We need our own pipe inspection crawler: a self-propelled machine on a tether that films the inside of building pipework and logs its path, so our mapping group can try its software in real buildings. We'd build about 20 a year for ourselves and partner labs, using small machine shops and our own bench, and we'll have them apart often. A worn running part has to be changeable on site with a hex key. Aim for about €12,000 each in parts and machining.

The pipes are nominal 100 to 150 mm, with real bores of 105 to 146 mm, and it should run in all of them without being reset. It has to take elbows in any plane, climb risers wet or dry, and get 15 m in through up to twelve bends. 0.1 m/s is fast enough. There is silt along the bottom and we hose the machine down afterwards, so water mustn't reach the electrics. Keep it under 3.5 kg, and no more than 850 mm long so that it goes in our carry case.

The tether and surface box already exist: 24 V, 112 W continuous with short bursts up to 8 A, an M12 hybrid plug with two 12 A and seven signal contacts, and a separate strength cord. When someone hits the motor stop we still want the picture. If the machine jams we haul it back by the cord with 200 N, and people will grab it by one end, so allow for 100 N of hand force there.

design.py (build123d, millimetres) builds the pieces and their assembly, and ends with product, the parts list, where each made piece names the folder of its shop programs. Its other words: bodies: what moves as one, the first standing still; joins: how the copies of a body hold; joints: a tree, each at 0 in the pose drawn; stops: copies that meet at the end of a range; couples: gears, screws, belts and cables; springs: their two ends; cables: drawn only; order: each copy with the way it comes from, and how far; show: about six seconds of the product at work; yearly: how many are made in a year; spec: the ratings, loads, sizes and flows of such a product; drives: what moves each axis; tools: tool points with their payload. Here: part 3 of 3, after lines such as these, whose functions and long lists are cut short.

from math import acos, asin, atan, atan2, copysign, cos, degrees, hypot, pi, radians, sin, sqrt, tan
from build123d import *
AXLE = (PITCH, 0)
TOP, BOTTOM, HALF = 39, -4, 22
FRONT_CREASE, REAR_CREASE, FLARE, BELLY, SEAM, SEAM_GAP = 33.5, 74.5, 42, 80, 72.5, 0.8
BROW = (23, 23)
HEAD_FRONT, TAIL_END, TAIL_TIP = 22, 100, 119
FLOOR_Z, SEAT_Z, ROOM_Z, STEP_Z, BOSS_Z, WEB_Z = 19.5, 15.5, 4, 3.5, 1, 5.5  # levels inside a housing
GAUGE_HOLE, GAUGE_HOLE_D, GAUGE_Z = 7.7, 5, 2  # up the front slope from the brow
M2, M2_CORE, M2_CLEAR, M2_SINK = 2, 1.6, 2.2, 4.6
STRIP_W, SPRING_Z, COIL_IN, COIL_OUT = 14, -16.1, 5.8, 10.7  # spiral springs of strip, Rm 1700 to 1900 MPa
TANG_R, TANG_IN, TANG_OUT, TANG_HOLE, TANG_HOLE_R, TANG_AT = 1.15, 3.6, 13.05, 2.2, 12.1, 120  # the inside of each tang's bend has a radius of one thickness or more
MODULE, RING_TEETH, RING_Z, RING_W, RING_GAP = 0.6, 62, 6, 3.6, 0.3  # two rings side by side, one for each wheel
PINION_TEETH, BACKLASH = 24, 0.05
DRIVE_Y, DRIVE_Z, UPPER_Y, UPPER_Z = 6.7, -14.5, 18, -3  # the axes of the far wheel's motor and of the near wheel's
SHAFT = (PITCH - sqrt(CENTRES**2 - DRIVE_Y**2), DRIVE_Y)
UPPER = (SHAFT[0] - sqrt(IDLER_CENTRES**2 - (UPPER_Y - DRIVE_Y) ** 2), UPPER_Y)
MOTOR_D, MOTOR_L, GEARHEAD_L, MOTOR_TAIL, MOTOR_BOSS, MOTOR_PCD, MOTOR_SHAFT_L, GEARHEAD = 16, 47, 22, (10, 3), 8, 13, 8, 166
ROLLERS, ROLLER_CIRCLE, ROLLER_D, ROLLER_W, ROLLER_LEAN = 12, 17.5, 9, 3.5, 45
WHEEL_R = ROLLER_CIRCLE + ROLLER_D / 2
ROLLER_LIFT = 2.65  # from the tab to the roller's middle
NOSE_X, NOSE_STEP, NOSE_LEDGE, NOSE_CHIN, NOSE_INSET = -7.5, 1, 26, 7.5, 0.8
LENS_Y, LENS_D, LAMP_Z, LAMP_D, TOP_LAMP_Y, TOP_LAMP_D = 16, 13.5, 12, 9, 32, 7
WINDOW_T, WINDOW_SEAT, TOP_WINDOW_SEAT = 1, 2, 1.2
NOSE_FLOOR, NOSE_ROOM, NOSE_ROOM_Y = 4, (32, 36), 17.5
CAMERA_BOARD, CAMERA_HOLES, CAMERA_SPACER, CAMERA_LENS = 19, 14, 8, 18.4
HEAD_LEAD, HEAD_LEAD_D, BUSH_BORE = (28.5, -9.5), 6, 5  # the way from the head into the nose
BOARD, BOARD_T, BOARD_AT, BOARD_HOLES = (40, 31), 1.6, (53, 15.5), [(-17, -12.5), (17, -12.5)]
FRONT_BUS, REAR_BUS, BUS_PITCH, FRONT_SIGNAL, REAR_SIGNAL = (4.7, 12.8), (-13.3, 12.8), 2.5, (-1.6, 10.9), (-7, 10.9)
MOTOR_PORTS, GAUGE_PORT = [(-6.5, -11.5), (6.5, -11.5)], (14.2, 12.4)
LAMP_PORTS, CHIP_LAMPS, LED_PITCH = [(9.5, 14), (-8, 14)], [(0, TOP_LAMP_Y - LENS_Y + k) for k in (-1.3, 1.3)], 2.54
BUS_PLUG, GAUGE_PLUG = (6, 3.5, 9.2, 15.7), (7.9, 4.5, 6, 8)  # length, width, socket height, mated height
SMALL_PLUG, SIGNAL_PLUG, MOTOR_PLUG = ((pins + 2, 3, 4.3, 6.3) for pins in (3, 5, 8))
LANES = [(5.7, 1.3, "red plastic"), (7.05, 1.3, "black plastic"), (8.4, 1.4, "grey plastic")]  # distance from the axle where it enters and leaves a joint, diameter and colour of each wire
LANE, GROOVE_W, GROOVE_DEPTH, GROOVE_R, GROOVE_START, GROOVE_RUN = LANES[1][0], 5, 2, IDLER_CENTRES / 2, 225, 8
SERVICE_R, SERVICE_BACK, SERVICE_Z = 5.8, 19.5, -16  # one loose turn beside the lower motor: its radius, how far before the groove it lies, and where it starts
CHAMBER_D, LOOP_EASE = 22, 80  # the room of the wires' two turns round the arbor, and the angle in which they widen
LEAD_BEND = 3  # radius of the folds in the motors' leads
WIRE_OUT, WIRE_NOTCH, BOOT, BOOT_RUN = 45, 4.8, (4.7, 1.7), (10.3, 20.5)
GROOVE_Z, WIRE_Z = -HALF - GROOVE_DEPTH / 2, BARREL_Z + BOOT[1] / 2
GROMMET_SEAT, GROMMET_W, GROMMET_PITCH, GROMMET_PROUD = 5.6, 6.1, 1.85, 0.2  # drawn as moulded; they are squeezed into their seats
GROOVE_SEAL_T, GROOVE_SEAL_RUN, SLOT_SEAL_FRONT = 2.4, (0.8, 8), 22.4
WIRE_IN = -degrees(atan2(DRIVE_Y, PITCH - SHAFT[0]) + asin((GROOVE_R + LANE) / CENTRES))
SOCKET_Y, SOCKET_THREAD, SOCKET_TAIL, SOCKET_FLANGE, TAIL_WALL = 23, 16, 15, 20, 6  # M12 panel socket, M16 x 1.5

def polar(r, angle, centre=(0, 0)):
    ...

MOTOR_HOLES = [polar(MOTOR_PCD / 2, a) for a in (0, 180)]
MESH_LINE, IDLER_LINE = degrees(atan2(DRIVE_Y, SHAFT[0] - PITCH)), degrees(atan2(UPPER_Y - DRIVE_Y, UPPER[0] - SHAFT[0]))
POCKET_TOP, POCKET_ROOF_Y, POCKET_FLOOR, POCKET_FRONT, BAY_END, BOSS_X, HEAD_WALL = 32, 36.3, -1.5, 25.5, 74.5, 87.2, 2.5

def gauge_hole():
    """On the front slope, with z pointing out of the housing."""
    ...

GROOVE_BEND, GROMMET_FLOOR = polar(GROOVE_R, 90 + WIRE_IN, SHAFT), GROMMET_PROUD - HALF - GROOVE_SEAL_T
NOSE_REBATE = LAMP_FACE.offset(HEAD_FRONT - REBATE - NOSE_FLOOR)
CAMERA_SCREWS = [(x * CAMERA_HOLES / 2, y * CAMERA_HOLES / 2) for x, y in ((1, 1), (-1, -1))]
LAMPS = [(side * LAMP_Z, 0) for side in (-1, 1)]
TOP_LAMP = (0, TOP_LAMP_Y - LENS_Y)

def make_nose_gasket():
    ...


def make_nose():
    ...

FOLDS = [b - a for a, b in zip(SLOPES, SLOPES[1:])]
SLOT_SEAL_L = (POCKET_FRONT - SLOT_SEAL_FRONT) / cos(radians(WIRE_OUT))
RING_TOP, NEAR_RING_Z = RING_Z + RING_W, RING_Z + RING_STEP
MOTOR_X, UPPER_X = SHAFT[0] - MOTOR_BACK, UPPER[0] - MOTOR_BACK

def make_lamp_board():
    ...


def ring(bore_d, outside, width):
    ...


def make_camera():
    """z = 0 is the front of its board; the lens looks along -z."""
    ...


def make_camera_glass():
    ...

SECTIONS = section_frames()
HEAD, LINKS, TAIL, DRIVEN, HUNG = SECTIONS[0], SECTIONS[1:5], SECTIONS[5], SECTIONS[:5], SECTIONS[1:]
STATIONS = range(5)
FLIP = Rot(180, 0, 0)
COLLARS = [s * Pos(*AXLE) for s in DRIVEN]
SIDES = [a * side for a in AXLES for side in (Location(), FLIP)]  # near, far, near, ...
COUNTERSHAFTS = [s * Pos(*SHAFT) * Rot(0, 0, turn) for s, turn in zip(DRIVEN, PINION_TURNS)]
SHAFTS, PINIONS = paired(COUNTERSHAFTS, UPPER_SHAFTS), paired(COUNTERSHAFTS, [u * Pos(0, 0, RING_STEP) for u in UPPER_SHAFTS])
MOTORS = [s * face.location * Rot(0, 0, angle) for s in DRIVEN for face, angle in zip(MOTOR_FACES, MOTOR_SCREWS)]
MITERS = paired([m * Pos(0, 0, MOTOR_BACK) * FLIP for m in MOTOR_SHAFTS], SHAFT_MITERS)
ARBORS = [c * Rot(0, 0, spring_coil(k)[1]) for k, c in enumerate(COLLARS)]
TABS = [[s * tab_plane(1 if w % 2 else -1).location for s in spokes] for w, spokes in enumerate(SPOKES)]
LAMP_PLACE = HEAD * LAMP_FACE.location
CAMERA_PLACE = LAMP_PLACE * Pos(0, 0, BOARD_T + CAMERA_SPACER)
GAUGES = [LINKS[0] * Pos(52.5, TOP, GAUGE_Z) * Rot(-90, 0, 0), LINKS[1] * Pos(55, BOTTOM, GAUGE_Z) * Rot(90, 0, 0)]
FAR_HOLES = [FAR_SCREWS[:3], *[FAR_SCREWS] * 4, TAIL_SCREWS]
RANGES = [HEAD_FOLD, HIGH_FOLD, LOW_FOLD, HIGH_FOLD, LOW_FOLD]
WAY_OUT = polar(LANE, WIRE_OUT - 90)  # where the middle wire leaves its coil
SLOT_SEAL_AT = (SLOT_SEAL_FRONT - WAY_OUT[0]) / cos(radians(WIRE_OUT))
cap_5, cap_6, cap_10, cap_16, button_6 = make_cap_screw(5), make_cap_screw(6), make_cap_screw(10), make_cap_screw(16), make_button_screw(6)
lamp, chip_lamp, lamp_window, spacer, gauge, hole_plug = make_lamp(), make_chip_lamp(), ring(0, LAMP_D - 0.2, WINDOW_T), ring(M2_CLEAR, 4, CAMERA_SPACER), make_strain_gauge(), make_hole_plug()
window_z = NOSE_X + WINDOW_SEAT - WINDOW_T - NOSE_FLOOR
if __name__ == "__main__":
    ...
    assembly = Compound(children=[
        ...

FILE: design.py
        *[s * gauge_hole().location * hole_plug for s in LINKS],  # Hole plug
        HEAD * Plane.YZ.location * Pos(*HEAD_LEAD, HEAD_FRONT) * ring(BUSH_BORE, HEAD_LEAD_D, HEAD_WALL),  # Lead bush-1
        HEAD * make_nose(),  # Nose-1
        HEAD * NOSE_REBATE.location * make_nose_gasket(),  # Nose gasket-1
        LAMP_PLACE * make_lamp_board(),  # Lamp board-1
        *[LAMP_PLACE * Pos(*p) * FLIP * lamp for p in LAMPS],  # Lamp
        *[LAMP_PLACE * Pos(*p) * FLIP * chip_lamp for p in CHIP_LAMPS],  # Chip lamp
        CAMERA_PLACE * make_camera(),  # Camera-1
        CAMERA_PLACE * Pos(0, 0, 1.2 - CAMERA_LENS) * make_camera_glass(),  # Camera glass-1
        *[LAMP_PLACE * Pos(*p, BOARD_T) * spacer for p in CAMERA_SCREWS],  # Camera spacer
        *[CAMERA_PLACE * Pos(*p, BOARD_T) * cap_16 for p in CAMERA_SCREWS],  # Camera screw
        LAMP_PLACE * Pos(0, 0, window_z) * ring(0, LENS_D - 0.2, WINDOW_T),  # Lens window-1
        *[LAMP_PLACE * Pos(*p, window_z) * lamp_window for p in LAMPS],  # Lamp window
        LAMP_PLACE * Pos(*TOP_LAMP, NOSE_STEP + TOP_WINDOW_SEAT - WINDOW_T - NOSE_FLOOR) * ring(0, TOP_LAMP_D - 0.2, WINDOW_T),  # Top window-1
    ])


# ---------------------------------------------------------------- the product
NAMES = ["head", "link 1", "link 2", "link 3", "link 4", "tail"]
SPRINGS = [f"{place} spring" for place in ("Head", "Front", "Middle", "Rear", "Tail")]
NEAR, FAR = [1, 0, 0], [-1, 0, 0]


def one(piece, k=0):
    return f"{piece}-{k + 1}"


def some(piece, k, each):
    return [one(piece, k * each + i) for i in range(each)]


def shell(piece, k):
    """The housing, far plate, near plate or gasket of section k."""
    return one(f"Head {piece}") if k == 0 else one(f"Tail {piece}") if k == 5 else one(f"Link {piece}", k - 1)


def rings(piece, k):
    return [one(f"{piece} inner", k), one(f"{piece} outer", k)]


def far_screws(k):
    return [one("Far plate screw", sum(map(len, FAR_HOLES[:k])) + i) for i in range(len(FAR_HOLES[k]))]


def star(w):
    return one("Far star" if w % 2 else "Near star", w // 2)


def point(frame, *p):
    return [round(c, 3) for c in (frame * Pos(*p)).position]


def way(frame, *d):
    return [round(c, 5) for c in ((frame * Pos(*d)).position - frame.position).normalized()]


def sockets(k):
    """Those on the board of section k."""
    return some("Bus socket", k, 2) + some("Signal socket", k, 2) + ([*some("Motor socket", k, 2), one("Gauge socket", k)] if k < 5 else [])


def plugs(k):
    """Each plug on the board of section k, and its socket."""
    found = [(one("Bus plug", i - 1), one("Bus socket", i)) for i in (2 * k, 2 * k + 1) if i > 0]
    found += [pair for kind in ("Signal", "Motor")[:2 if k < 5 else 1] for pair in zip(some(f"{kind} plug", k, 2), some(f"{kind} socket", k, 2))]
    return dict(found + [(one("Gauge plug", k - 1), one("Gauge socket", k))] * (k in (1, 2)))

def section_copies(k):
    names = [shell(p, k) for p in ("housing", "far plate", "near plate", "gasket")] + far_screws(k) + some("Far dowel", k, 2) + some("Board screw", k, 2) + sockets(k) + list(plugs(k))
    if k > 0:  # the half of the joint in front that it carries
        names += [one(p, k - 1) for p in ("Near plate screw", "Barrel", "Pivot bush", "Stop pin", "Wire boot", "Slot seal", "Joint bearing inner", "Near cap", "Cap bearing outer")]
        names += some("Near dowel", k - 1, 2) + some("Inner screw", k - 1, 2) + some("Barrel screw", k - 1, 3) + some("Cap screw", 2 * k - 2, 3)
    if k == 5:
        return names + [one("Power board"), one("Tether socket"), one("Tow bar"), *some("Tow screw", 0, 2)]
    names += [one(f"{p} bearing outer", k) for p in ("Joint", "Collar", "Arbor", "Pinion", "Upper")] + [one(SPRINGS[k])]
    names += [one(p, k) for p in ("Spring arbor", "Index pin", "Groove seal", "Far cap", "Motor bracket", "Driver board")] + some("Cap screw", 2 * k + 1, 3) + some("Motor screw", k, 4)
    names += [n for p in ("Gear motor", "Shaft seal", "Tip bearing outer", "Bracket screw", "Bracket dowel") for n in some(p, k, 2)]
    if k > 0:
        names += [one(p, k - 1) for p in ("Gear cover", "Cover dowel", "Cover screw", "Hole plug")] + [one("Strain gauge", k - 1)] * (k < 3)
    return names


def wheel_copies(w):
    shaft = ("Axle", "Far ring", "Arbor bearing inner", "Collar bearing inner", "Pilot bearing inner") if w % 2 else ("Toothed ring", "Cap bearing inner", "Pilot bearing outer")
    return [one(p, w // 2) for p in shaft] + [one(p, w) for p in ("Seal sleeve", "Hub", "Hub screw")] + [star(w)] + some("Roller pin", w, ROLLERS)


def shaft_name(m):
    return f"{'upper shaft' if m % 2 else 'countershaft'} {m // 2 + 1}"


def motor_name(m):
    return f"{'near' if m % 2 else 'far'} motor {m // 2 + 1}"


def wheel_name(w):
    return f"{'far' if w % 2 else 'near'} wheel {w // 2 + 1}"


def shaft_piece(m):
    return one("Upper shaft" if m % 2 else "Countershaft", m // 2)


def shaft_copies(m):
    names = [shaft_piece(m), one("Upper bearing inner" if m % 2 else "Pinion bearing inner", m // 2), one("Miter gear", 2 * m + 1), one("Cross pin", 2 * m + 1)]
    return names + [one(p, m) for p in ("Pinion", "Pinion O-ring", "Pinion washer", "Pinion screw", "Tip bearing inner")]


def put(names, towards, travel):
    return {"put": names if isinstance(names, list) else [names], "from": towards, "travel": travel}


def group(name, first, *steps):
    return {"group": name, "steps": [{"put": first if isinstance(first, list) else [first]}, *steps]}


def roller_groups(w):
    """Each tread is moulded over its core."""
    return [group(f"roller {n + 1}", one("Roller core", n), put(one("Roller", n), way(tab, 0, 0, 1), 6)) for n, tab in enumerate(TABS[w], w * ROLLERS)]


def wheel_group(w):
    steps = [put(f"@roller {n + 1}", way(tab, 1, 0, 0), 12) for n, tab in enumerate(TABS[w], w * ROLLERS)]
    return group(f"wheel {w + 1}", star(w), *steps, *[put(one("Roller pin", w * ROLLERS + i), way(tab, 0, 0, 1), 15) for i, tab in enumerate(TABS[w])])


def board_group(k):
    return group(f"board {k + 1}", one("Driver board", k) if k < 5 else one("Power board"), put(sockets(k), FAR, 15))


def pinned(n, towards, travel):
    """Miter gear n goes onto its shaft, and its pin through both."""
    return [put(one("Miter gear", n), towards, travel), put(one("Cross pin", n), way(MITERS[n], 1, 0, 0), 10)]


def drive_groups(k):
    ahead, behind, both = way(DRIVEN[k], 1, 0, 0), way(DRIVEN[k], -1, 0, 0), (2 * k, 2 * k + 1)
    motors = [put([one("Gear motor", m), one("Gear motor shaft", m)], behind, 20) for m in both]
    return [group(f"motors {k + 1}", one("Motor bracket", k), *motors, put(some("Motor screw", k, 4), ahead, 20), *pinned(4 * k + 2, ahead, 20), *pinned(4 * k, ahead, 15)),
            *[group(shaft_name(m), shaft_piece(m), *pinned(2 * m + 1, FAR, 25), put(one("Pinion O-ring", m), NEAR, 12)) for m in both],
            group(f"drive {k + 1}", f"@motors {k + 1}", put(f"@{shaft_name(2 * k + 1)}", ahead, 15)),
            group(f"axle {k + 1}", one("Axle", k), put(one("Far ring", k), NEAR, 12)),
            group(f"stub axle {k + 1}", one("Toothed ring", k), put(rings("Pilot bearing", k), FAR, 8))]


def joint_groups(k):
    return [group(f"barrel {k + 1}", one("Barrel", k), put(one("Stop pin", k), FAR, 12), put(one(SPRINGS[k]), FAR, 25), put(one("Pivot bush", k), FAR, 6)),
            group(f"arbor {k + 1}", one("Spring arbor", k), put(rings("Arbor bearing", k), FAR, 8)),
            group(f"cap {k + 1}", one("Near cap", k), put(rings("Cap bearing", k), FAR, 12))]


def pinion_steps(m):
    """The countershaft's pinion takes the idler on its neck."""
    idler = [] if m % 2 else [put(one("Idler", m // 2), NEAR, 20)]
    return [put(one("Pinion", m), NEAR, 25), *idler, put(one("Pinion washer", m), NEAR, 15), put(one("Pinion screw", m), NEAR, 20)]


def section_group(k):
    """A section as it is hung into the chain: the motors are still out, and the board lies open."""
    steps = [put(some("Far dowel", k, 2), FAR, 10)]
    if k > 0:
        steps += [put(some("Near dowel", k - 1, 2), NEAR, 10), put(shell("near plate", k), NEAR, 10), put(one("Near plate screw", k - 1), NEAR, 12), put(some("Inner screw", k - 1, 2), FAR, 50)]
    if k < 5:
        steps += [*[put(rings(f"{p} bearing", k), FAR, 30) for p in ("Collar", "Joint", "Pinion")], put(some("Bracket dowel", k, 2), FAR, 35), put(rings("Upper bearing", k), NEAR, 25), put(some("Shaft seal", k, 2), NEAR, 25)]
    steps += [put(f"@board {k + 1}", FAR, 45), put(some("Board screw", k, 2), FAR, 45)]
    if k < 5:
        steps += [put(f"@{shaft_name(2 * k)}", FAR, 45), *pinion_steps(2 * k), put(f"@axle {k + 1}", NEAR, 70), put(f"@stub axle {k + 1}", NEAR, 25)]
    if k == 0:
        steps += [put([one("Lead bush"), *some("Nose dowel", 0, 2)], way(HEAD, -1, 0, 0), 8), put(some("Head dowel", 0, 2), NEAR, 10)]
    elif k < 5:
        steps += [put(one("Cover dowel", k - 1), NEAR, 10), put(one("Hole plug", k - 1), way(SECTIONS[k] * gauge_hole().location, 0, 0, 1), 6)]
        steps += [put(one("Strain gauge", k - 1), way(GAUGES[k - 1], 0, 0, 1), 5)] if k < 3 else []
    else:
        steps += [put(one("Tether socket"), way(TAIL, 1, 0, 0), 30), put(one("Tow bar"), FAR, 10), put(one("Tow screw"), NEAR, 14)]
    return group(NAMES[k], shell("housing", k), *steps)


def fitting_out(k):
    """All plugs go straight down into the empty bay. The drive follows, with the upper shaft laid into mesh with its motor, and then the gears are covered."""
    steps = [put(list(plugs(k)), FAR, 40)]
    if k < 5:
        steps += [put(f"@drive {k + 1}", FAR, 45), put(some("Bracket screw", k, 2), NEAR, 25), *pinion_steps(2 * k + 1)]
    if k == 0:  # the nose slides on its dowels until the near plate's screws meet their threads
        steps += [put("@nose", way(HEAD, -1, 0, 0), 10), put(shell("near plate", 0), NEAR, 10), put(some("Head screw", 0, 4), NEAR, 12)]
    elif k < 5:
        steps += [put(one("Gear cover", k - 1), NEAR, 10), put(one("Cover screw", k - 1), NEAR, 14)]
    return steps


def far_plate_group(k):
    steps = [*[put(rings("Tip bearing", m), NEAR, 10) for m in (2 * k, 2 * k + 1)], put(one("Index pin", k), FAR, 6), put(one("Groove seal", k), NEAR, 8)] if k < 5 else []
    return group(f"far side {k + 1}", shell("far plate", k), *steps, put(shell("gasket", k), NEAR, 10))


def nose_groups():
    back, front = way(LAMP_PLACE, 0, 0, 1), way(LAMP_PLACE, 0, 0, -1)
    return [group("lamps", one("Lamp board"), put(some("Chip lamp", 0, 2) + some("Lamp", 0, 2), front, 10), put(some("Small socket", 0, 2), back, 10)),
            group("nose", one("Nose"), put([one("Lens window"), one("Top window"), *some("Lamp window", 0, 2)], front, 12), put("@lamps", back, 30), put(some("Small plug", 0, 2), back, 20),
                  put(some("Camera spacer", 0, 2), back, 20), put([one("Camera"), one("Camera glass")], back, 30), put(some("Camera screw", 0, 2), back, 25), put(one("Nose gasket"), back, 5))]


def assembly_order():
    """Each joint's harness is made up on the bench: boot and both grommets are threaded on, and then the plugs are crimped.

    The chain is hung together without its motors, and closed from the tail forward. In each section, both harnesses and the leads are plugged in while the drive lies beside it.
    Then the drive goes in, and its leads fold into the room beside the upper motor. The harness of the joint ahead is laid into the open slots of housing and barrel, and drawn through the lug's opening.
    That of the joint behind is coiled in its lug, and pressed into the far plate's groove while that stands 25 mm off; its service loop closes as the plate goes on.
    Each arbor goes in over the slack spring's tang, is wound with a pin spanner, and is pushed home on its index pin.
    """
    steps = [*[g for w in range(10) for g in (*roller_groups(w), wheel_group(w))], *nose_groups()]
    for k in range(6):
        steps += [board_group(k), *(drive_groups(k) + joint_groups(k) if k < 5 else []), section_group(k), far_plate_group(k)]
    steps += [{"put": ["@head"]}, *[put(f"@{name}", NEAR, 70) for name in NAMES[1:]]]
    for k in reversed(range(6)):  # each far plate lies over the lug of the one behind it
        steps += fitting_out(k)
        steps += [put(f"@barrel {k}", FAR, 45), put([one("Wire boot", k - 1), one("Slot seal", k - 1)], FAR, 12)] if k > 0 else []
        screws = far_screws(k) + (some("Barrel screw", k - 1, 3) if k > 0 else some("Nose screw", 0, 3)) + [one("Tow screw", 1)] * (k == 5)
        steps += [put(f"@far side {k + 1}", FAR, 45), put(screws, FAR, 12)]
    steps += [put([f"@arbor {k + 1}" for k in STATIONS], FAR, 45)]
    for first, side, caps in ((0, NEAR, [f"@cap {k + 1}" for k in STATIONS]), (1, FAR, some("Far cap", 0, 5))):
        wheels = range(first, 10, 2)
        steps += [put(caps, side, 20), put([n for w in wheels for n in some("Cap screw", w, 3)], side, 12), put([one("Seal sleeve", w) for w in wheels], side, 15),
                  put([f"@wheel {w + 1}" for w in wheels], side, 15), put([one("Hub", w) for w in wheels], side, 15), put([one("Hub screw", w) for w in wheels], side, 12)]
    return steps


def held_together():
    joins = [[n, shell("housing", 0), "press"] for n in (one("Lead bush"), *some("Head dowel", 0, 2), *some("Nose dowel", 0, 2))]
    for k in range(6):
        board, housing, plate = one("Driver board", k) if k < 5 else one("Power board"), shell("housing", k), shell("far plate", k)
        joins += [[d, housing, "press"] for d in some("Far dowel", k, 2) + (some("Near dowel", k - 1, 2) if k > 0 else [])]
        joins += [[s, board, "solder"] for s in sockets(k)] + [[p, s, "press"] for p, s in plugs(k).items()]
        if k < 5:
            joins += [[n, housing, "press"] for n in (*[one(f"{p} bearing outer", k) for p in ("Joint", "Collar", "Pinion", "Upper")], *some("Shaft seal", k, 2), *some("Bracket dowel", k, 2))]
            joins += [[n, plate, "press"] for n in (*some("Tip bearing outer", k, 2), one("Index pin", k), one("Groove seal", k))]
            joins += [[one(a, k), one(b, k), "press"] for a, b in (("Stop pin", "Barrel"), ("Pivot bush", "Barrel"), ("Far ring", "Axle"), ("Pilot bearing outer", "Toothed ring"), ("Arbor bearing outer", "Spring arbor"), ("Cap bearing outer", "Near cap"))]
    for m in range(10):
        joins += [[one("Cross pin", n), seat, "press"] for n, shaft in ((2 * m, one("Gear motor shaft", m)), (2 * m + 1, shaft_piece(m))) for seat in (one("Miter gear", n), shaft)]
    joins += [[pin, star(w), "stake"] for w in range(10) for pin in some("Roller pin", w, ROLLERS)]
    joins += [[one("Roller", n), one("Roller core", n), "overmould"] for n in range(len(SIDES) * ROLLERS)]
    joins += [[one(p, k), shell("housing", k + 1), "press"] for p in ("Cover dowel", "Hole plug") for k in range(4)] + [[one("Slot seal", k), shell("housing", k + 1), "glue"] for k in STATIONS]
    joins += [[one("Strain gauge", k), shell("housing", k + 1), "glue"] for k in range(2)] + [[one("Small plug", k), one("Small socket", k), "press"] for k in range(2)]
    joins += [[n, one("Lamp board"), "solder"] for p in ("Lamp", "Chip lamp", "Small socket") for n in some(p, 0, 2)]
    return joins + [[n, one("Nose"), "glue"] for n in (one("Lens window"), one("Top window"), *some("Lamp window", 0, 2))]


def hinge(name, carrier, frame, lift=0):
    return {"name": name, "type": "hinge", "on": carrier, "moves": name, "at": point(frame, 0, 0, lift), "axis": way(frame, 0, 0, 1)}


def chain_joints():
    joints = []
    for k in STATIONS:
        both = (2 * k, 2 * k + 1)
        joints += [{**hinge(f"fold {k + 1}", NAMES[k], COLLARS[k]), "moves": NAMES[k + 1], "range": [end - FOLDS[k] for end in RANGES[k]], "lifted": True}]
        joints += [*[hinge(wheel_name(w), NAMES[k], COLLARS[k]) for w in both], hinge(f"idler {k + 1}", NAMES[k], COUNTERSHAFTS[k], NEAR_RING_Z)]
        joints += [*[hinge(shaft_name(m), NAMES[k], SHAFTS[m]) for m in both], *[hinge(motor_name(m), NAMES[k], MOTORS[m]) for m in both]]
    return joints


def roller_joints():
    return [hinge(f"roller {w * ROLLERS + i + 1}", wheel_name(w), tab, ROLLER_LIFT) for w, tabs in enumerate(TABS) for i, tab in enumerate(tabs)]


def gear_trains(k):
    far, near, idler, ratio = 2 * k, 2 * k + 1, f"idler {k + 1}", -RING_TEETH / PINION_TEETH
    meshes = [(shaft_name(far), wheel_name(2 * k + 1), ratio, [one("Pinion", far), one("Far ring", k)]), (motor_name(far), shaft_name(far), 1, some("Miter gear", far, 2)),
              (idler, wheel_name(2 * k), ratio, [one("Idler", k), one("Toothed ring", k)]), (shaft_name(near), idler, -1, [one("Pinion", near), one("Idler", k)]), (motor_name(near), shaft_name(near), -1, some("Miter gear", near, 2))]
    return [dict(zip(("follows", "drive", "ratio", "between"), mesh)) for mesh in meshes]


def spring_ends(k):
    z = SPRING_Z + STRIP_W / 2
    return {"copy": one(SPRINGS[k]), "from": [NAMES[k], point(ARBORS[k], TANG_IN, 0, z)], "to": [NAMES[k + 1], point(HUNG[k], *polar(TANG_OUT, TANG_AT), z)]}


# ---- wires
INTO, OUT_OF = (0, 0, 1), (0, 0, -1)


def on(k, place, heading):
    return [NAMES[k], point(SECTIONS[k], *place), way(SECTIONS[k], *heading)]


def flat(angle, rise=0):
    return (*polar(1, angle), rise)


def plug_top(port, size, across=0, along=0, above=0):
    return (BOARD_AT[0] - port[0] + along, BOARD_AT[1] + port[1] + across, SEAT_Z - BOARD_T - size[3] - above)


def wrap(fold):
    return 720 + WIRE_OUT - WIRE_IN + fold


def coil_point(k, lane, along, turn):
    """The wires lie side by side, and coil so loosely that they just reach the arbor at the end of the fold."""
    whole = wrap(FOLDS[k])
    slack = (wrap(RANGES[k][1]) - whole) / (whole - LOOP_EASE) * sin(pi / 2 * min(along, whole - along, LOOP_EASE) / LOOP_EASE) ** 2
    return Vector(*polar(lane * (1 + slack), WIRE_IN - 90 + along - turn), GROOVE_Z + (WIRE_Z - GROOVE_Z) * along / whole)


def wire_end(bus, signal, wire, above=0):
    """Where the red (0) or black (1) wire leaves its bus plug, or the grey lead (2) its signal plug."""
    return plug_top(bus, BUS_PLUG, along=BUS_PITCH * (wire - 0.5), above=above) if wire < 2 else plug_top(signal, SIGNAL_PLUG, across=1.5, above=above)


def joint_wire(k, wire):
    """From board to board: a service loop, the groove in the far plate, two loose turns round the arbor, and out through the boot."""
    lane, apart = LANES[wire][0], GROMMET_PITCH * (1 - wire)
    left, run = LANE - lane, GROOVE_START + 90
    start, plug = polar(GROOVE_R - left, GROOVE_START, UPPER), wire_end(REAR_BUS, REAR_SIGNAL, wire)
    centre, sweep = polar(-SERVICE_BACK, run, polar(GROOVE_R + SERVICE_R, GROOVE_START, UPPER)), 360 - (run + 90) % 360
    r, fall = SERVICE_R + left, SERVICE_Z - GROOVE_Z - 1.5 * max(left, 0)  # the outer wire passes under the others
    through = [on(k, plug, OUT_OF), on(k, (*plug[:2], GROOVE_Z + fall + 10), OUT_OF)]
    for a in range(0, sweep + 1, 45):  # the turn flattens as it nears the far plate
        rest = 1 - a / sweep
        through.append(on(k, (*polar(r, -a, centre), GROOVE_Z + fall * rest**2), flat(-a - 90, -2 * fall * rest / (r * radians(sweep)))))
    through += [on(k, (*start, GROOVE_Z), flat(run)), on(k, (*polar(GROOVE_R + left, IDLER_LINE, SHAFT), GROOVE_Z), flat(IDLER_LINE - 90))]
    through += [on(k, (*polar(along, WIRE_IN, polar(apart, WIRE_IN + 90, GROOVE_BEND)), GROOVE_Z), flat(WIRE_IN)) for along in (0, GROOVE_SEAL_RUN[1])]
    steps = round(wrap(FOLDS[k]) / 45)
    for i in range(steps + 1):
        rear, along = i > steps / 2, wrap(FOLDS[k]) * i / steps
        before, here, after = (coil_point(k, lane, along + a, FOLDS[k] * rear) for a in (-0.1, 0, 0.1))
        through.append(on(k + 1, here, after - before) if rear else on(k, here + AXLE, after - before))
    ways_out = [(BOOT_RUN[0], left), (BOOT_RUN[1] - 1, left), (SLOT_SEAL_AT + apart, apart), (SLOT_SEAL_AT + SLOT_SEAL_L + 4, apart)]
    through += [on(k + 1, (*polar(along, WIRE_OUT, polar(side, WIRE_OUT + 90, WAY_OUT)), WIRE_Z), flat(WIRE_OUT)) for along, side in ways_out]
    plug = wire_end(FRONT_BUS, FRONT_SIGNAL, wire)
    return through + [on(k + 1, (*plug[:2], -8), INTO), on(k + 1, plug, INTO)]


def motor_leads(k):
    """About 75 mm each, so that they are plugged in with the drive lying beside the housing; they fold into the room between the lower motor and the board."""
    low, upper = (plug_top(port, MOTOR_PLUG) for port in MOTOR_PORTS)
    low_x, upper_x = (x - MOTOR_L + MOTOR_TAIL[1] + 2 for x in (MOTOR_X, UPPER_X))
    r, y, z, front, rear = LEAD_BEND, low[1], DRIVE_Z + MOTOR_D / 2 + LEAD_BEND, POCKET_FRONT + 2 * LEAD_BEND, UPPER_X - 2 * LEAD_BEND
    fold = lambda z, way: [on(k, (rear, y - way * r, z), flat(0)), on(k, (rear + r, y, z), flat(way * 90)), on(k, (rear, y + way * r, z), flat(180))]
    return [[on(k, (low_x, DRIVE_Y, z - r), INTO), on(k, (low_x - r, DRIVE_Y - 1, z), flat(210)), on(k, (front, y - r, z), flat(180)), on(k, (front - r, y - r, z + r), INTO),
             on(k, (front, y - r, z + 2 * r), flat(0)), *fold(z + 2 * r, 1), on(k, low, INTO)],
            [on(k, (upper_x, UPPER_Y - MOTOR_D / 2, UPPER_Z), flat(-90)), on(k, (upper_x + r, y + r, UPPER_Z + 0.5), flat(0, 0.2)), *fold(UPPER_Z, -1),
             on(k, (upper[0] + 2 * r, y - 1, UPPER_Z + 1), flat(170, 0.3)), on(k, upper, INTO)]]


def gauge_lead(k, aside):
    """From the gauge's tails to the hole in the front slope, and on to the board."""
    z, slope = GAUGE_Z + aside, degrees(atan2(TOP - BROW[1], FRONT_CREASE - BROW[0]))
    beside_hole = lambda up, out, dip=0: (*polar(out, slope + 90, polar(GAUGE_HOLE + up, slope, BROW)), z - dip)
    if k == 1:
        way_in = [on(k, (39.5, TOP + 0.9, z), flat(180)), on(k, (FRONT_CREASE + 2, TOP + 0.9, z), flat(180)), on(k, beside_hole(9.5, 0.9), flat(slope + 180)), on(k, beside_hole(3.2, 0.9), flat(slope + 180)),
                  on(k, beside_hole(-0.8, -3.1, 0.5), flat(slope - 90, -0.2))]
    else:
        way_in = [on(k, (42, BOTTOM - 0.9, z), flat(188)), on(k, (24.2, -13, z), flat(190)), on(k, (18.7, -8.6, z), flat(88)), on(k, (*polar(21.3, 0), z), flat(90)), on(k, (*polar(21.3, 25), z), flat(115)),
                  on(k, (18.4, 16, z), flat(80)), on(k, beside_hole(-8.7, 1.4), flat(slope + 10)), on(k, beside_hole(-3.4, 1.1), flat(slope)), on(k, beside_hole(0.8, -3.1, 0.5), flat(slope - 90, -0.2))]
    plug = plug_top(GAUGE_PORT, GAUGE_PLUG, along=-1.5 * aside)
    return way_in + [on(k, (31.9, 26.4, z - 1.1) if k == 1 else (32.8, 27.6, z - 1.1), flat(3, -0.15)), on(k, plug, INTO)]


def tether_wire(wire):
    """The socket's flying leads."""
    plug, y = wire_end(REAR_BUS, REAR_SIGNAL, wire), SOCKET_Y + 2.5 * (1 - wire)
    return [on(5, (TAIL_END - SOCKET_TAIL, y, -3), flat(180)), on(5, (plug[0] + 7, y + 1, -9), flat(170)), on(5, (*plug[:2], -3), INTO), on(5, plug, INTO)]


def nose_leads():
    x, (a, b) = NOSE_FLOOR + BOARD_T + SMALL_PLUG[3], [(LENS_Y + y, -z) for z, y in LAMP_PORTS]
    plug = wire_end(FRONT_BUS, FRONT_SIGNAL, 2)
    return [[on(0, plug, OUT_OF), on(0, (*plug[:2], -2), OUT_OF), on(0, (plug[0] - 8, *HEAD_LEAD), flat(180)), on(0, (HEAD_FRONT, *HEAD_LEAD), flat(180)), on(0, (x, *a), flat(180))],
            [on(0, (x, *b), flat(0)), on(0, (x + 4, *b), flat(0)), on(0, (x + 8.4, b[0] - 4.5, b[1]), flat(-90)), on(0, (NOSE_FLOOR + 2 * BOARD_T + CAMERA_SPACER, b[0] - 9, b[1]), flat(180))]]


def made(material, finish, *names, **more):
    return {name: {"folder": name.lower().replace(" ", "_"), "material": material, "finish": finish, **more} for name in names}


def bought(what, *names, **more):
    return {name: {"bought": what, **more} for name in names}


def thread(d, pitch, start, end, male=False):
    return {"male": male, "d": d, "pitch": pitch, "from": list(start), "to": list(end)}


BLACK, ALUMINIUM, HARD_ALUMINIUM, STAINLESS, SPRING_STRIP = "black anodised", "aluminium 6061-T6", "aluminium 7075-T6", "stainless steel 303", "stainless spring steel 301"
SHAFT_STEEL = "stainless steel 420"  # bar as sold, quenched and tempered to 600 MPa yield
A2, BEARING_STEEL = {"material": "stainless steel 304", "finish": "stainless steel"}, {"material": "stainless steel 420"}
GEAR_MOTOR = f"brushless gear motor 16 mm, 24 V 10 W, 4 mN m, Hall sensors, all-steel planetary gearbox {GEARHEAD}:1, 1 N m"
CAMERA = "CMOS board camera 19 x 19 with M12 lens, 5 to 36 V 1 W"
PIPE_SLOPE = 13.9  # in a nominal 100 mm pipe, whose bore is 105; the links clear bores from 100, and the wheels span up to 149
IN_PIPE = [-10.5, *[PIPE_SLOPE * side for side in (1, -1, 1, -1)], 12]  # head and tail touch the crown
RUN, ROLL_TURN = 140, 90
RUN_TURN = degrees(RUN / WHEEL_R)
FORWARD = [1 if w // 2 % 2 == 0 else -1 for w in range(10)]  # the high wheels run on the crown

product = {
    "name": "Pipe inspection crawler",
    "yearly": 20,
    "pieces": {
        **made(ALUMINIUM, BLACK, *[f"{place} {piece}" for place in ("Head", "Link", "Tail") for piece in ("housing", "far plate", "near plate")], "Gear cover", "Nose", "Barrel", "Motor bracket"),
        **made(ALUMINIUM, "aluminium", "Near cap", "Far cap"),
        **made(HARD_ALUMINIUM, BLACK, "Toothed ring", "Far ring", "Spring arbor"),
        **made(STAINLESS, "stainless steel", "Pinion", "Seal sleeve", "Tow bar"),
        **made(SHAFT_STEEL, "stainless steel", "Axle", "Countershaft", "Upper shaft"),
        **made("phosphor bronze", "bronze", "Idler"),
        **made("acetal (POM)", "black plastic", "Pivot bush"),
        **made("brass C360", "nickel", "Hub"),
        **made("stainless steel 420", "stainless steel", "Near star", "Far star"),
        **made("stainless steel 304", "stainless steel", "Roller pin", set=True),
        **made("acetal (POM)", "white plastic", "Roller core"),
        **made("TPU", "white plastic", "Roller"),
        **made("rubber NBR", "black rubber", "Head gasket", "Link gasket", "Tail gasket", "Nose gasket"),
        **made("silicone", "black rubber", "Slot seal", "Groove seal"),
        **made(SPRING_STRIP, "stainless steel", *SPRINGS),
        **made("FR4", "green plastic", "Driver board", "Power board", "Lamp board"),
        **bought("ISO10642 M2x6", "Barrel screw", "Motor screw", **A2),
        **bought("ISO10642 M2x8", "Far plate screw", "Near plate screw", "Head screw", "Nose screw", "Cap screw", **A2),
        **bought("ISO10642 M2x10", "Cover screw", **A2),
        **bought("ISO10642 M3x8", "Hub screw", **A2),
        **bought("ISO10642 M3x10", "Tow screw", **A2),
        **bought("ISO7380 M3x6", "Pinion screw", **A2),
        **bought("large stainless washer ISO 7093 M3, 9 x 0.8", "Pinion washer", **A2),
        **bought("ISO4762 M2x5", "Board screw", **A2),
        **bought("ISO4762 M2x6", "Inner screw", **A2),
        **bought("ISO4762 M2x10", "Bracket screw", **A2),
        **bought("ISO4762 M2x16", "Camera screw", **A2),
        **bought("ISO2338 2.5x6", "Far dowel", "Near dowel", "Cover dowel", "Head dowel", "Bracket dowel", **A2),
        **bought("ISO2338 2x6", "Nose dowel", **A2),
        **bought("ISO2338 2x4", "Index pin", **A2),
        **bought("hardened stainless dowel pin 3 x 14, ISO 8734 C1", "Stop pin", material="stainless steel 420", finish="stainless steel"),
        **bought("slotted spring pin ISO 8752 1.5 x 8, heavy duty, 1.58 kN", "Cross pin", material="spring steel", finish="oiled spring steel", grams=0.066, flexible=True),
        **bought("sealed stainless ball bearing 6705, 25 x 32 x 4", "Joint bearing inner", "Joint bearing outer", **BEARING_STEEL),
        **bought("sealed stainless ball bearing MR148, 8 x 14 x 4", "Collar bearing inner", "Collar bearing outer", **BEARING_STEEL),
        **bought("sealed stainless ball bearing 686, 6 x 13 x 5", "Cap bearing inner", "Cap bearing outer", "Pinion bearing inner", "Pinion bearing outer", **BEARING_STEEL),
        **bought("sealed stainless ball bearing MR126, 6 x 12 x 4", "Arbor bearing inner", "Arbor bearing outer", **BEARING_STEEL),
        **bought("sealed stainless ball bearing 684, 4 x 9 x 4", "Pilot bearing inner", "Pilot bearing outer", **BEARING_STEEL),
        **bought("stainless ball bearing MR106, 6 x 10 x 2.5", "Upper bearing inner", "Upper bearing outer", **BEARING_STEEL),
        **bought("stainless ball bearing MR84, 4 x 8 x 2", "Tip bearing inner", "Tip bearing outer", **BEARING_STEEL),
        **bought("radial shaft seal 7 x 11 x 2, NBR", "Shaft seal", material="rubber NBR", finish="black rubber"),
        **bought("ORING 4x1", "Pinion O-ring", material="rubber NBR", finish="black rubber"),
        **bought(GEAR_MOTOR, "Gear motor", grams=46.7, finish="steel", threads=[thread(M2, 0.4, (*p, 0), (*p, -4.5)) for p in MOTOR_HOLES]),
        **bought(GEAR_MOTOR, "Gear motor shaft", grams=1.3, finish="steel"),
        **bought("miter gear, module 0.8, 15 teeth, bore 4 with pin hole, mounting distance 10, case-hardened, greased", "Miter gear", material="case-hardening steel 16MnCr5"),
        **bought("Nano-Fit board header 1 x 2, pitch 2.5, 8 A, keyed", "Bus socket", material="PA6", finish="black plastic"),
        **bought("Nano-Fit latching plug 1 x 2, for AWG 20, 8 A", "Bus plug", material="PA6", finish="black plastic"),
        **{f"{kind} {half}": {"bought": f"JST {series} {what}, {pins} pins, {amps} A, keyed", "material": "PA6", "finish": "white plastic"}
           for kind, series, pins, amps in (("Signal", "SH", 5, 1), ("Motor", "SH", 8, 1), ("Small", "SH", 3, 1), ("Gauge", "PH", 3, 2)) for half, what in (("socket", "board header"), ("plug", "crimp plug"))},
        **bought("M12 hybrid panel socket with flying leads, 2 x 12 A and 7 signal, IP67", "Tether socket", grams=16, finish="nickel", threads=[thread(SOCKET_THREAD, 1.5, (0, 0, 0), (0, 0, -SOCKET_TAIL), True)]),
        **bought("thin-wall silicone sleeving 3.2, cut 10.2 long", "Wire boot", material="silicone", finish="black rubber"),
        **bought("silicone tube 5 x 6, cut 2.5 long", "Lead bush", material="silicone", finish="black rubber"),
        **bought("silicone membrane grommet for a 5 mm hole", "Hole plug", material="silicone", finish="black rubber"),
        **bought("foil strain gauge 350 ohm", "Strain gauge", material="PET", finish="#a8893c plastic"),
        **bought(CAMERA, "Camera", grams=8, finish="black plastic"),
        **bought(CAMERA, "Camera glass", material="glass", finish="clear"),
        **bought("nylon spacer 2.2 x 4 x 8", "Camera spacer", material="PA6", finish="black plastic"),
        **bought("white LED 5 mm, 3 V 20 mA", "Lamp", material="acrylic", finish="#dfe3ee plastic"),
        **bought("white LED 1206, 3 V 20 mA", "Chip lamp", material="acrylic", finish="#d8e26a plastic"),
        **bought("glass window 13.3 x 1", "Lens window", material="glass", finish="clear"),
        **bought("glass window 8.8 x 1", "Lamp window", material="glass", finish="clear"),
        **bought("glass window 6.8 x 1", "Top window", material="glass", finish="clear"),
    },
    "bodies": {
        **{name: section_copies(k) for k, name in enumerate(NAMES)},
        **{wheel_name(w): wheel_copies(w) for w in range(10)},
        **{shaft_name(m): shaft_copies(m) for m in range(10)},
        **{motor_name(m): [one("Gear motor shaft", m), one("Miter gear", 2 * m), one("Cross pin", 2 * m)] for m in range(10)},
        **{f"idler {k + 1}": [one("Idler", k)] for k in STATIONS},
        **{f"roller {n + 1}": [one("Roller core", n), one("Roller", n)] for n in range(len(SIDES) * ROLLERS)},
    },
    "joins": held_together(),
    "joints": chain_joints() + roller_joints(),
    "stops": [{"joint": f"fold {k + 1}", "at": end - FOLDS[k], "between": [one("Stop pin", k), shell("far plate", k)]} for k in STATIONS for end in RANGES[k]],
    "couples": [mesh for k in STATIONS for mesh in gear_trains(k)],
    "springs": [spring_ends(k) for k in STATIONS],
    # 4 mN m x 166 x 62/24 = 1.7 N m at 0.45 A, of which 1.2 reach the wheel; 1.75 reach it at the bridge's limit of 0.65 A.
    # 23,200 rpm at the motor give 54 rpm, or 0.12 m/s. With all near wheels ahead and all far wheels astern, it rolls about the pipe's axis.
    "drives": [{"joint": wheel_name(m ^ 1), "by": [one("Gear motor", m), one("Gear motor shaft", m)], "rated": 1.2, "peak": 1.75, "speed": 324} for m in range(10)],
    "tools": [{"on": one("Nose"), "at": point(HEAD, NOSE_X, LENS_Y, 0), "payload_kg": 0}],
    # Motor rail: 24 V from a 10 A supply at the surface, through its 8 A breaker and the stop button, the tether's two 12 A contacts and the surge clamp
    #   of the power board, then by the red and black wires (AWG 20) from board to board; the ten motors draw 4.5 A at their rating and 6.5 A at their limit.
    # Logic rail: 24 V, 0.15 A on a core of its own, through a 0.3 A self-resetting fuse, 10 ohm and a clamp on the power board; 3.3 V from a converter on each board.
    # The stop button cuts the motor rail only.
    # Motors: two three-phase bridges (2.5 A peak, limited to 0.65 A) on the driver board of their own section, by the motor leads, which also bring the Hall sensors back.
    #   Three transistors for each motor, turned on from the logic rail, short its windings while the motor rail is dead.
    # Grey lead: five cores of AWG 32, for CAN, the logic rail, and a twisted pair for video and its return, which meets the motors' ground at the surface only.
    # Camera and four lamps: logic rail and video return, 0.06 A, by the head lead to the lamp board, and the camera lead; video goes back the same way.
    # Strain gauges: bridge amplifier on the driver boards of links 1 and 2, by the gauge leads, which pierce a grommet. On these stiff links they show knocks and jams only; no control depends on them.
    # Gyro and accelerometer: on the power board.
    "cables": [
        *[{"d": d, "finish": colour, "through": joint_wire(k, wire)} for k in STATIONS for wire, (_, d, colour) in enumerate(LANES)],
        *[{"d": d, "finish": colour, "through": tether_wire(wire)} for wire, (_, d, colour) in enumerate(LANES)],
        *[{"d": 0.8, "finish": "grey plastic", "through": lead} for k in STATIONS for lead in motor_leads(k)],
        *[{"d": 1.3, "finish": colour, "through": gauge_lead(1, aside)} for aside, colour in ((-1.3, "white plastic"), (0, "white plastic"), (1.3, "#e58ca4 plastic"))],
        {"d": 1.3, "finish": "black plastic", "through": gauge_lead(2, 0)},
        *[{"d": 1.3, "finish": "grey plastic", "through": lead} for lead in nose_leads()],
    ],
    "order": assembly_order(),
    "show": [
        {"move": {f"fold {k + 1}": IN_PIPE[k + 1] - IN_PIPE[k] - FOLDS[k] for k in STATIONS}, "seconds": 1.5},
        {"light": True, "seconds": 0.5},
        {"move": {wheel_name(w): FORWARD[w] * RUN_TURN for w in range(10)}, "seconds": 2.5, "steady": True},
        {"move": {wheel_name(w): FORWARD[w] * (RUN_TURN + ROLL_TURN * (-1 if w % 2 else 1)) for w in range(10)}, "seconds": 1.5, "steady": True},
    ],
    "spec": {
        "grams": 2600,
        "volts": 24,
        "watts": 112,
        "loads": [{"on": one("Tow bar"), "newtons": 200, "way": [0, 1, 0]}],  # pulled back by its tether
    },
}
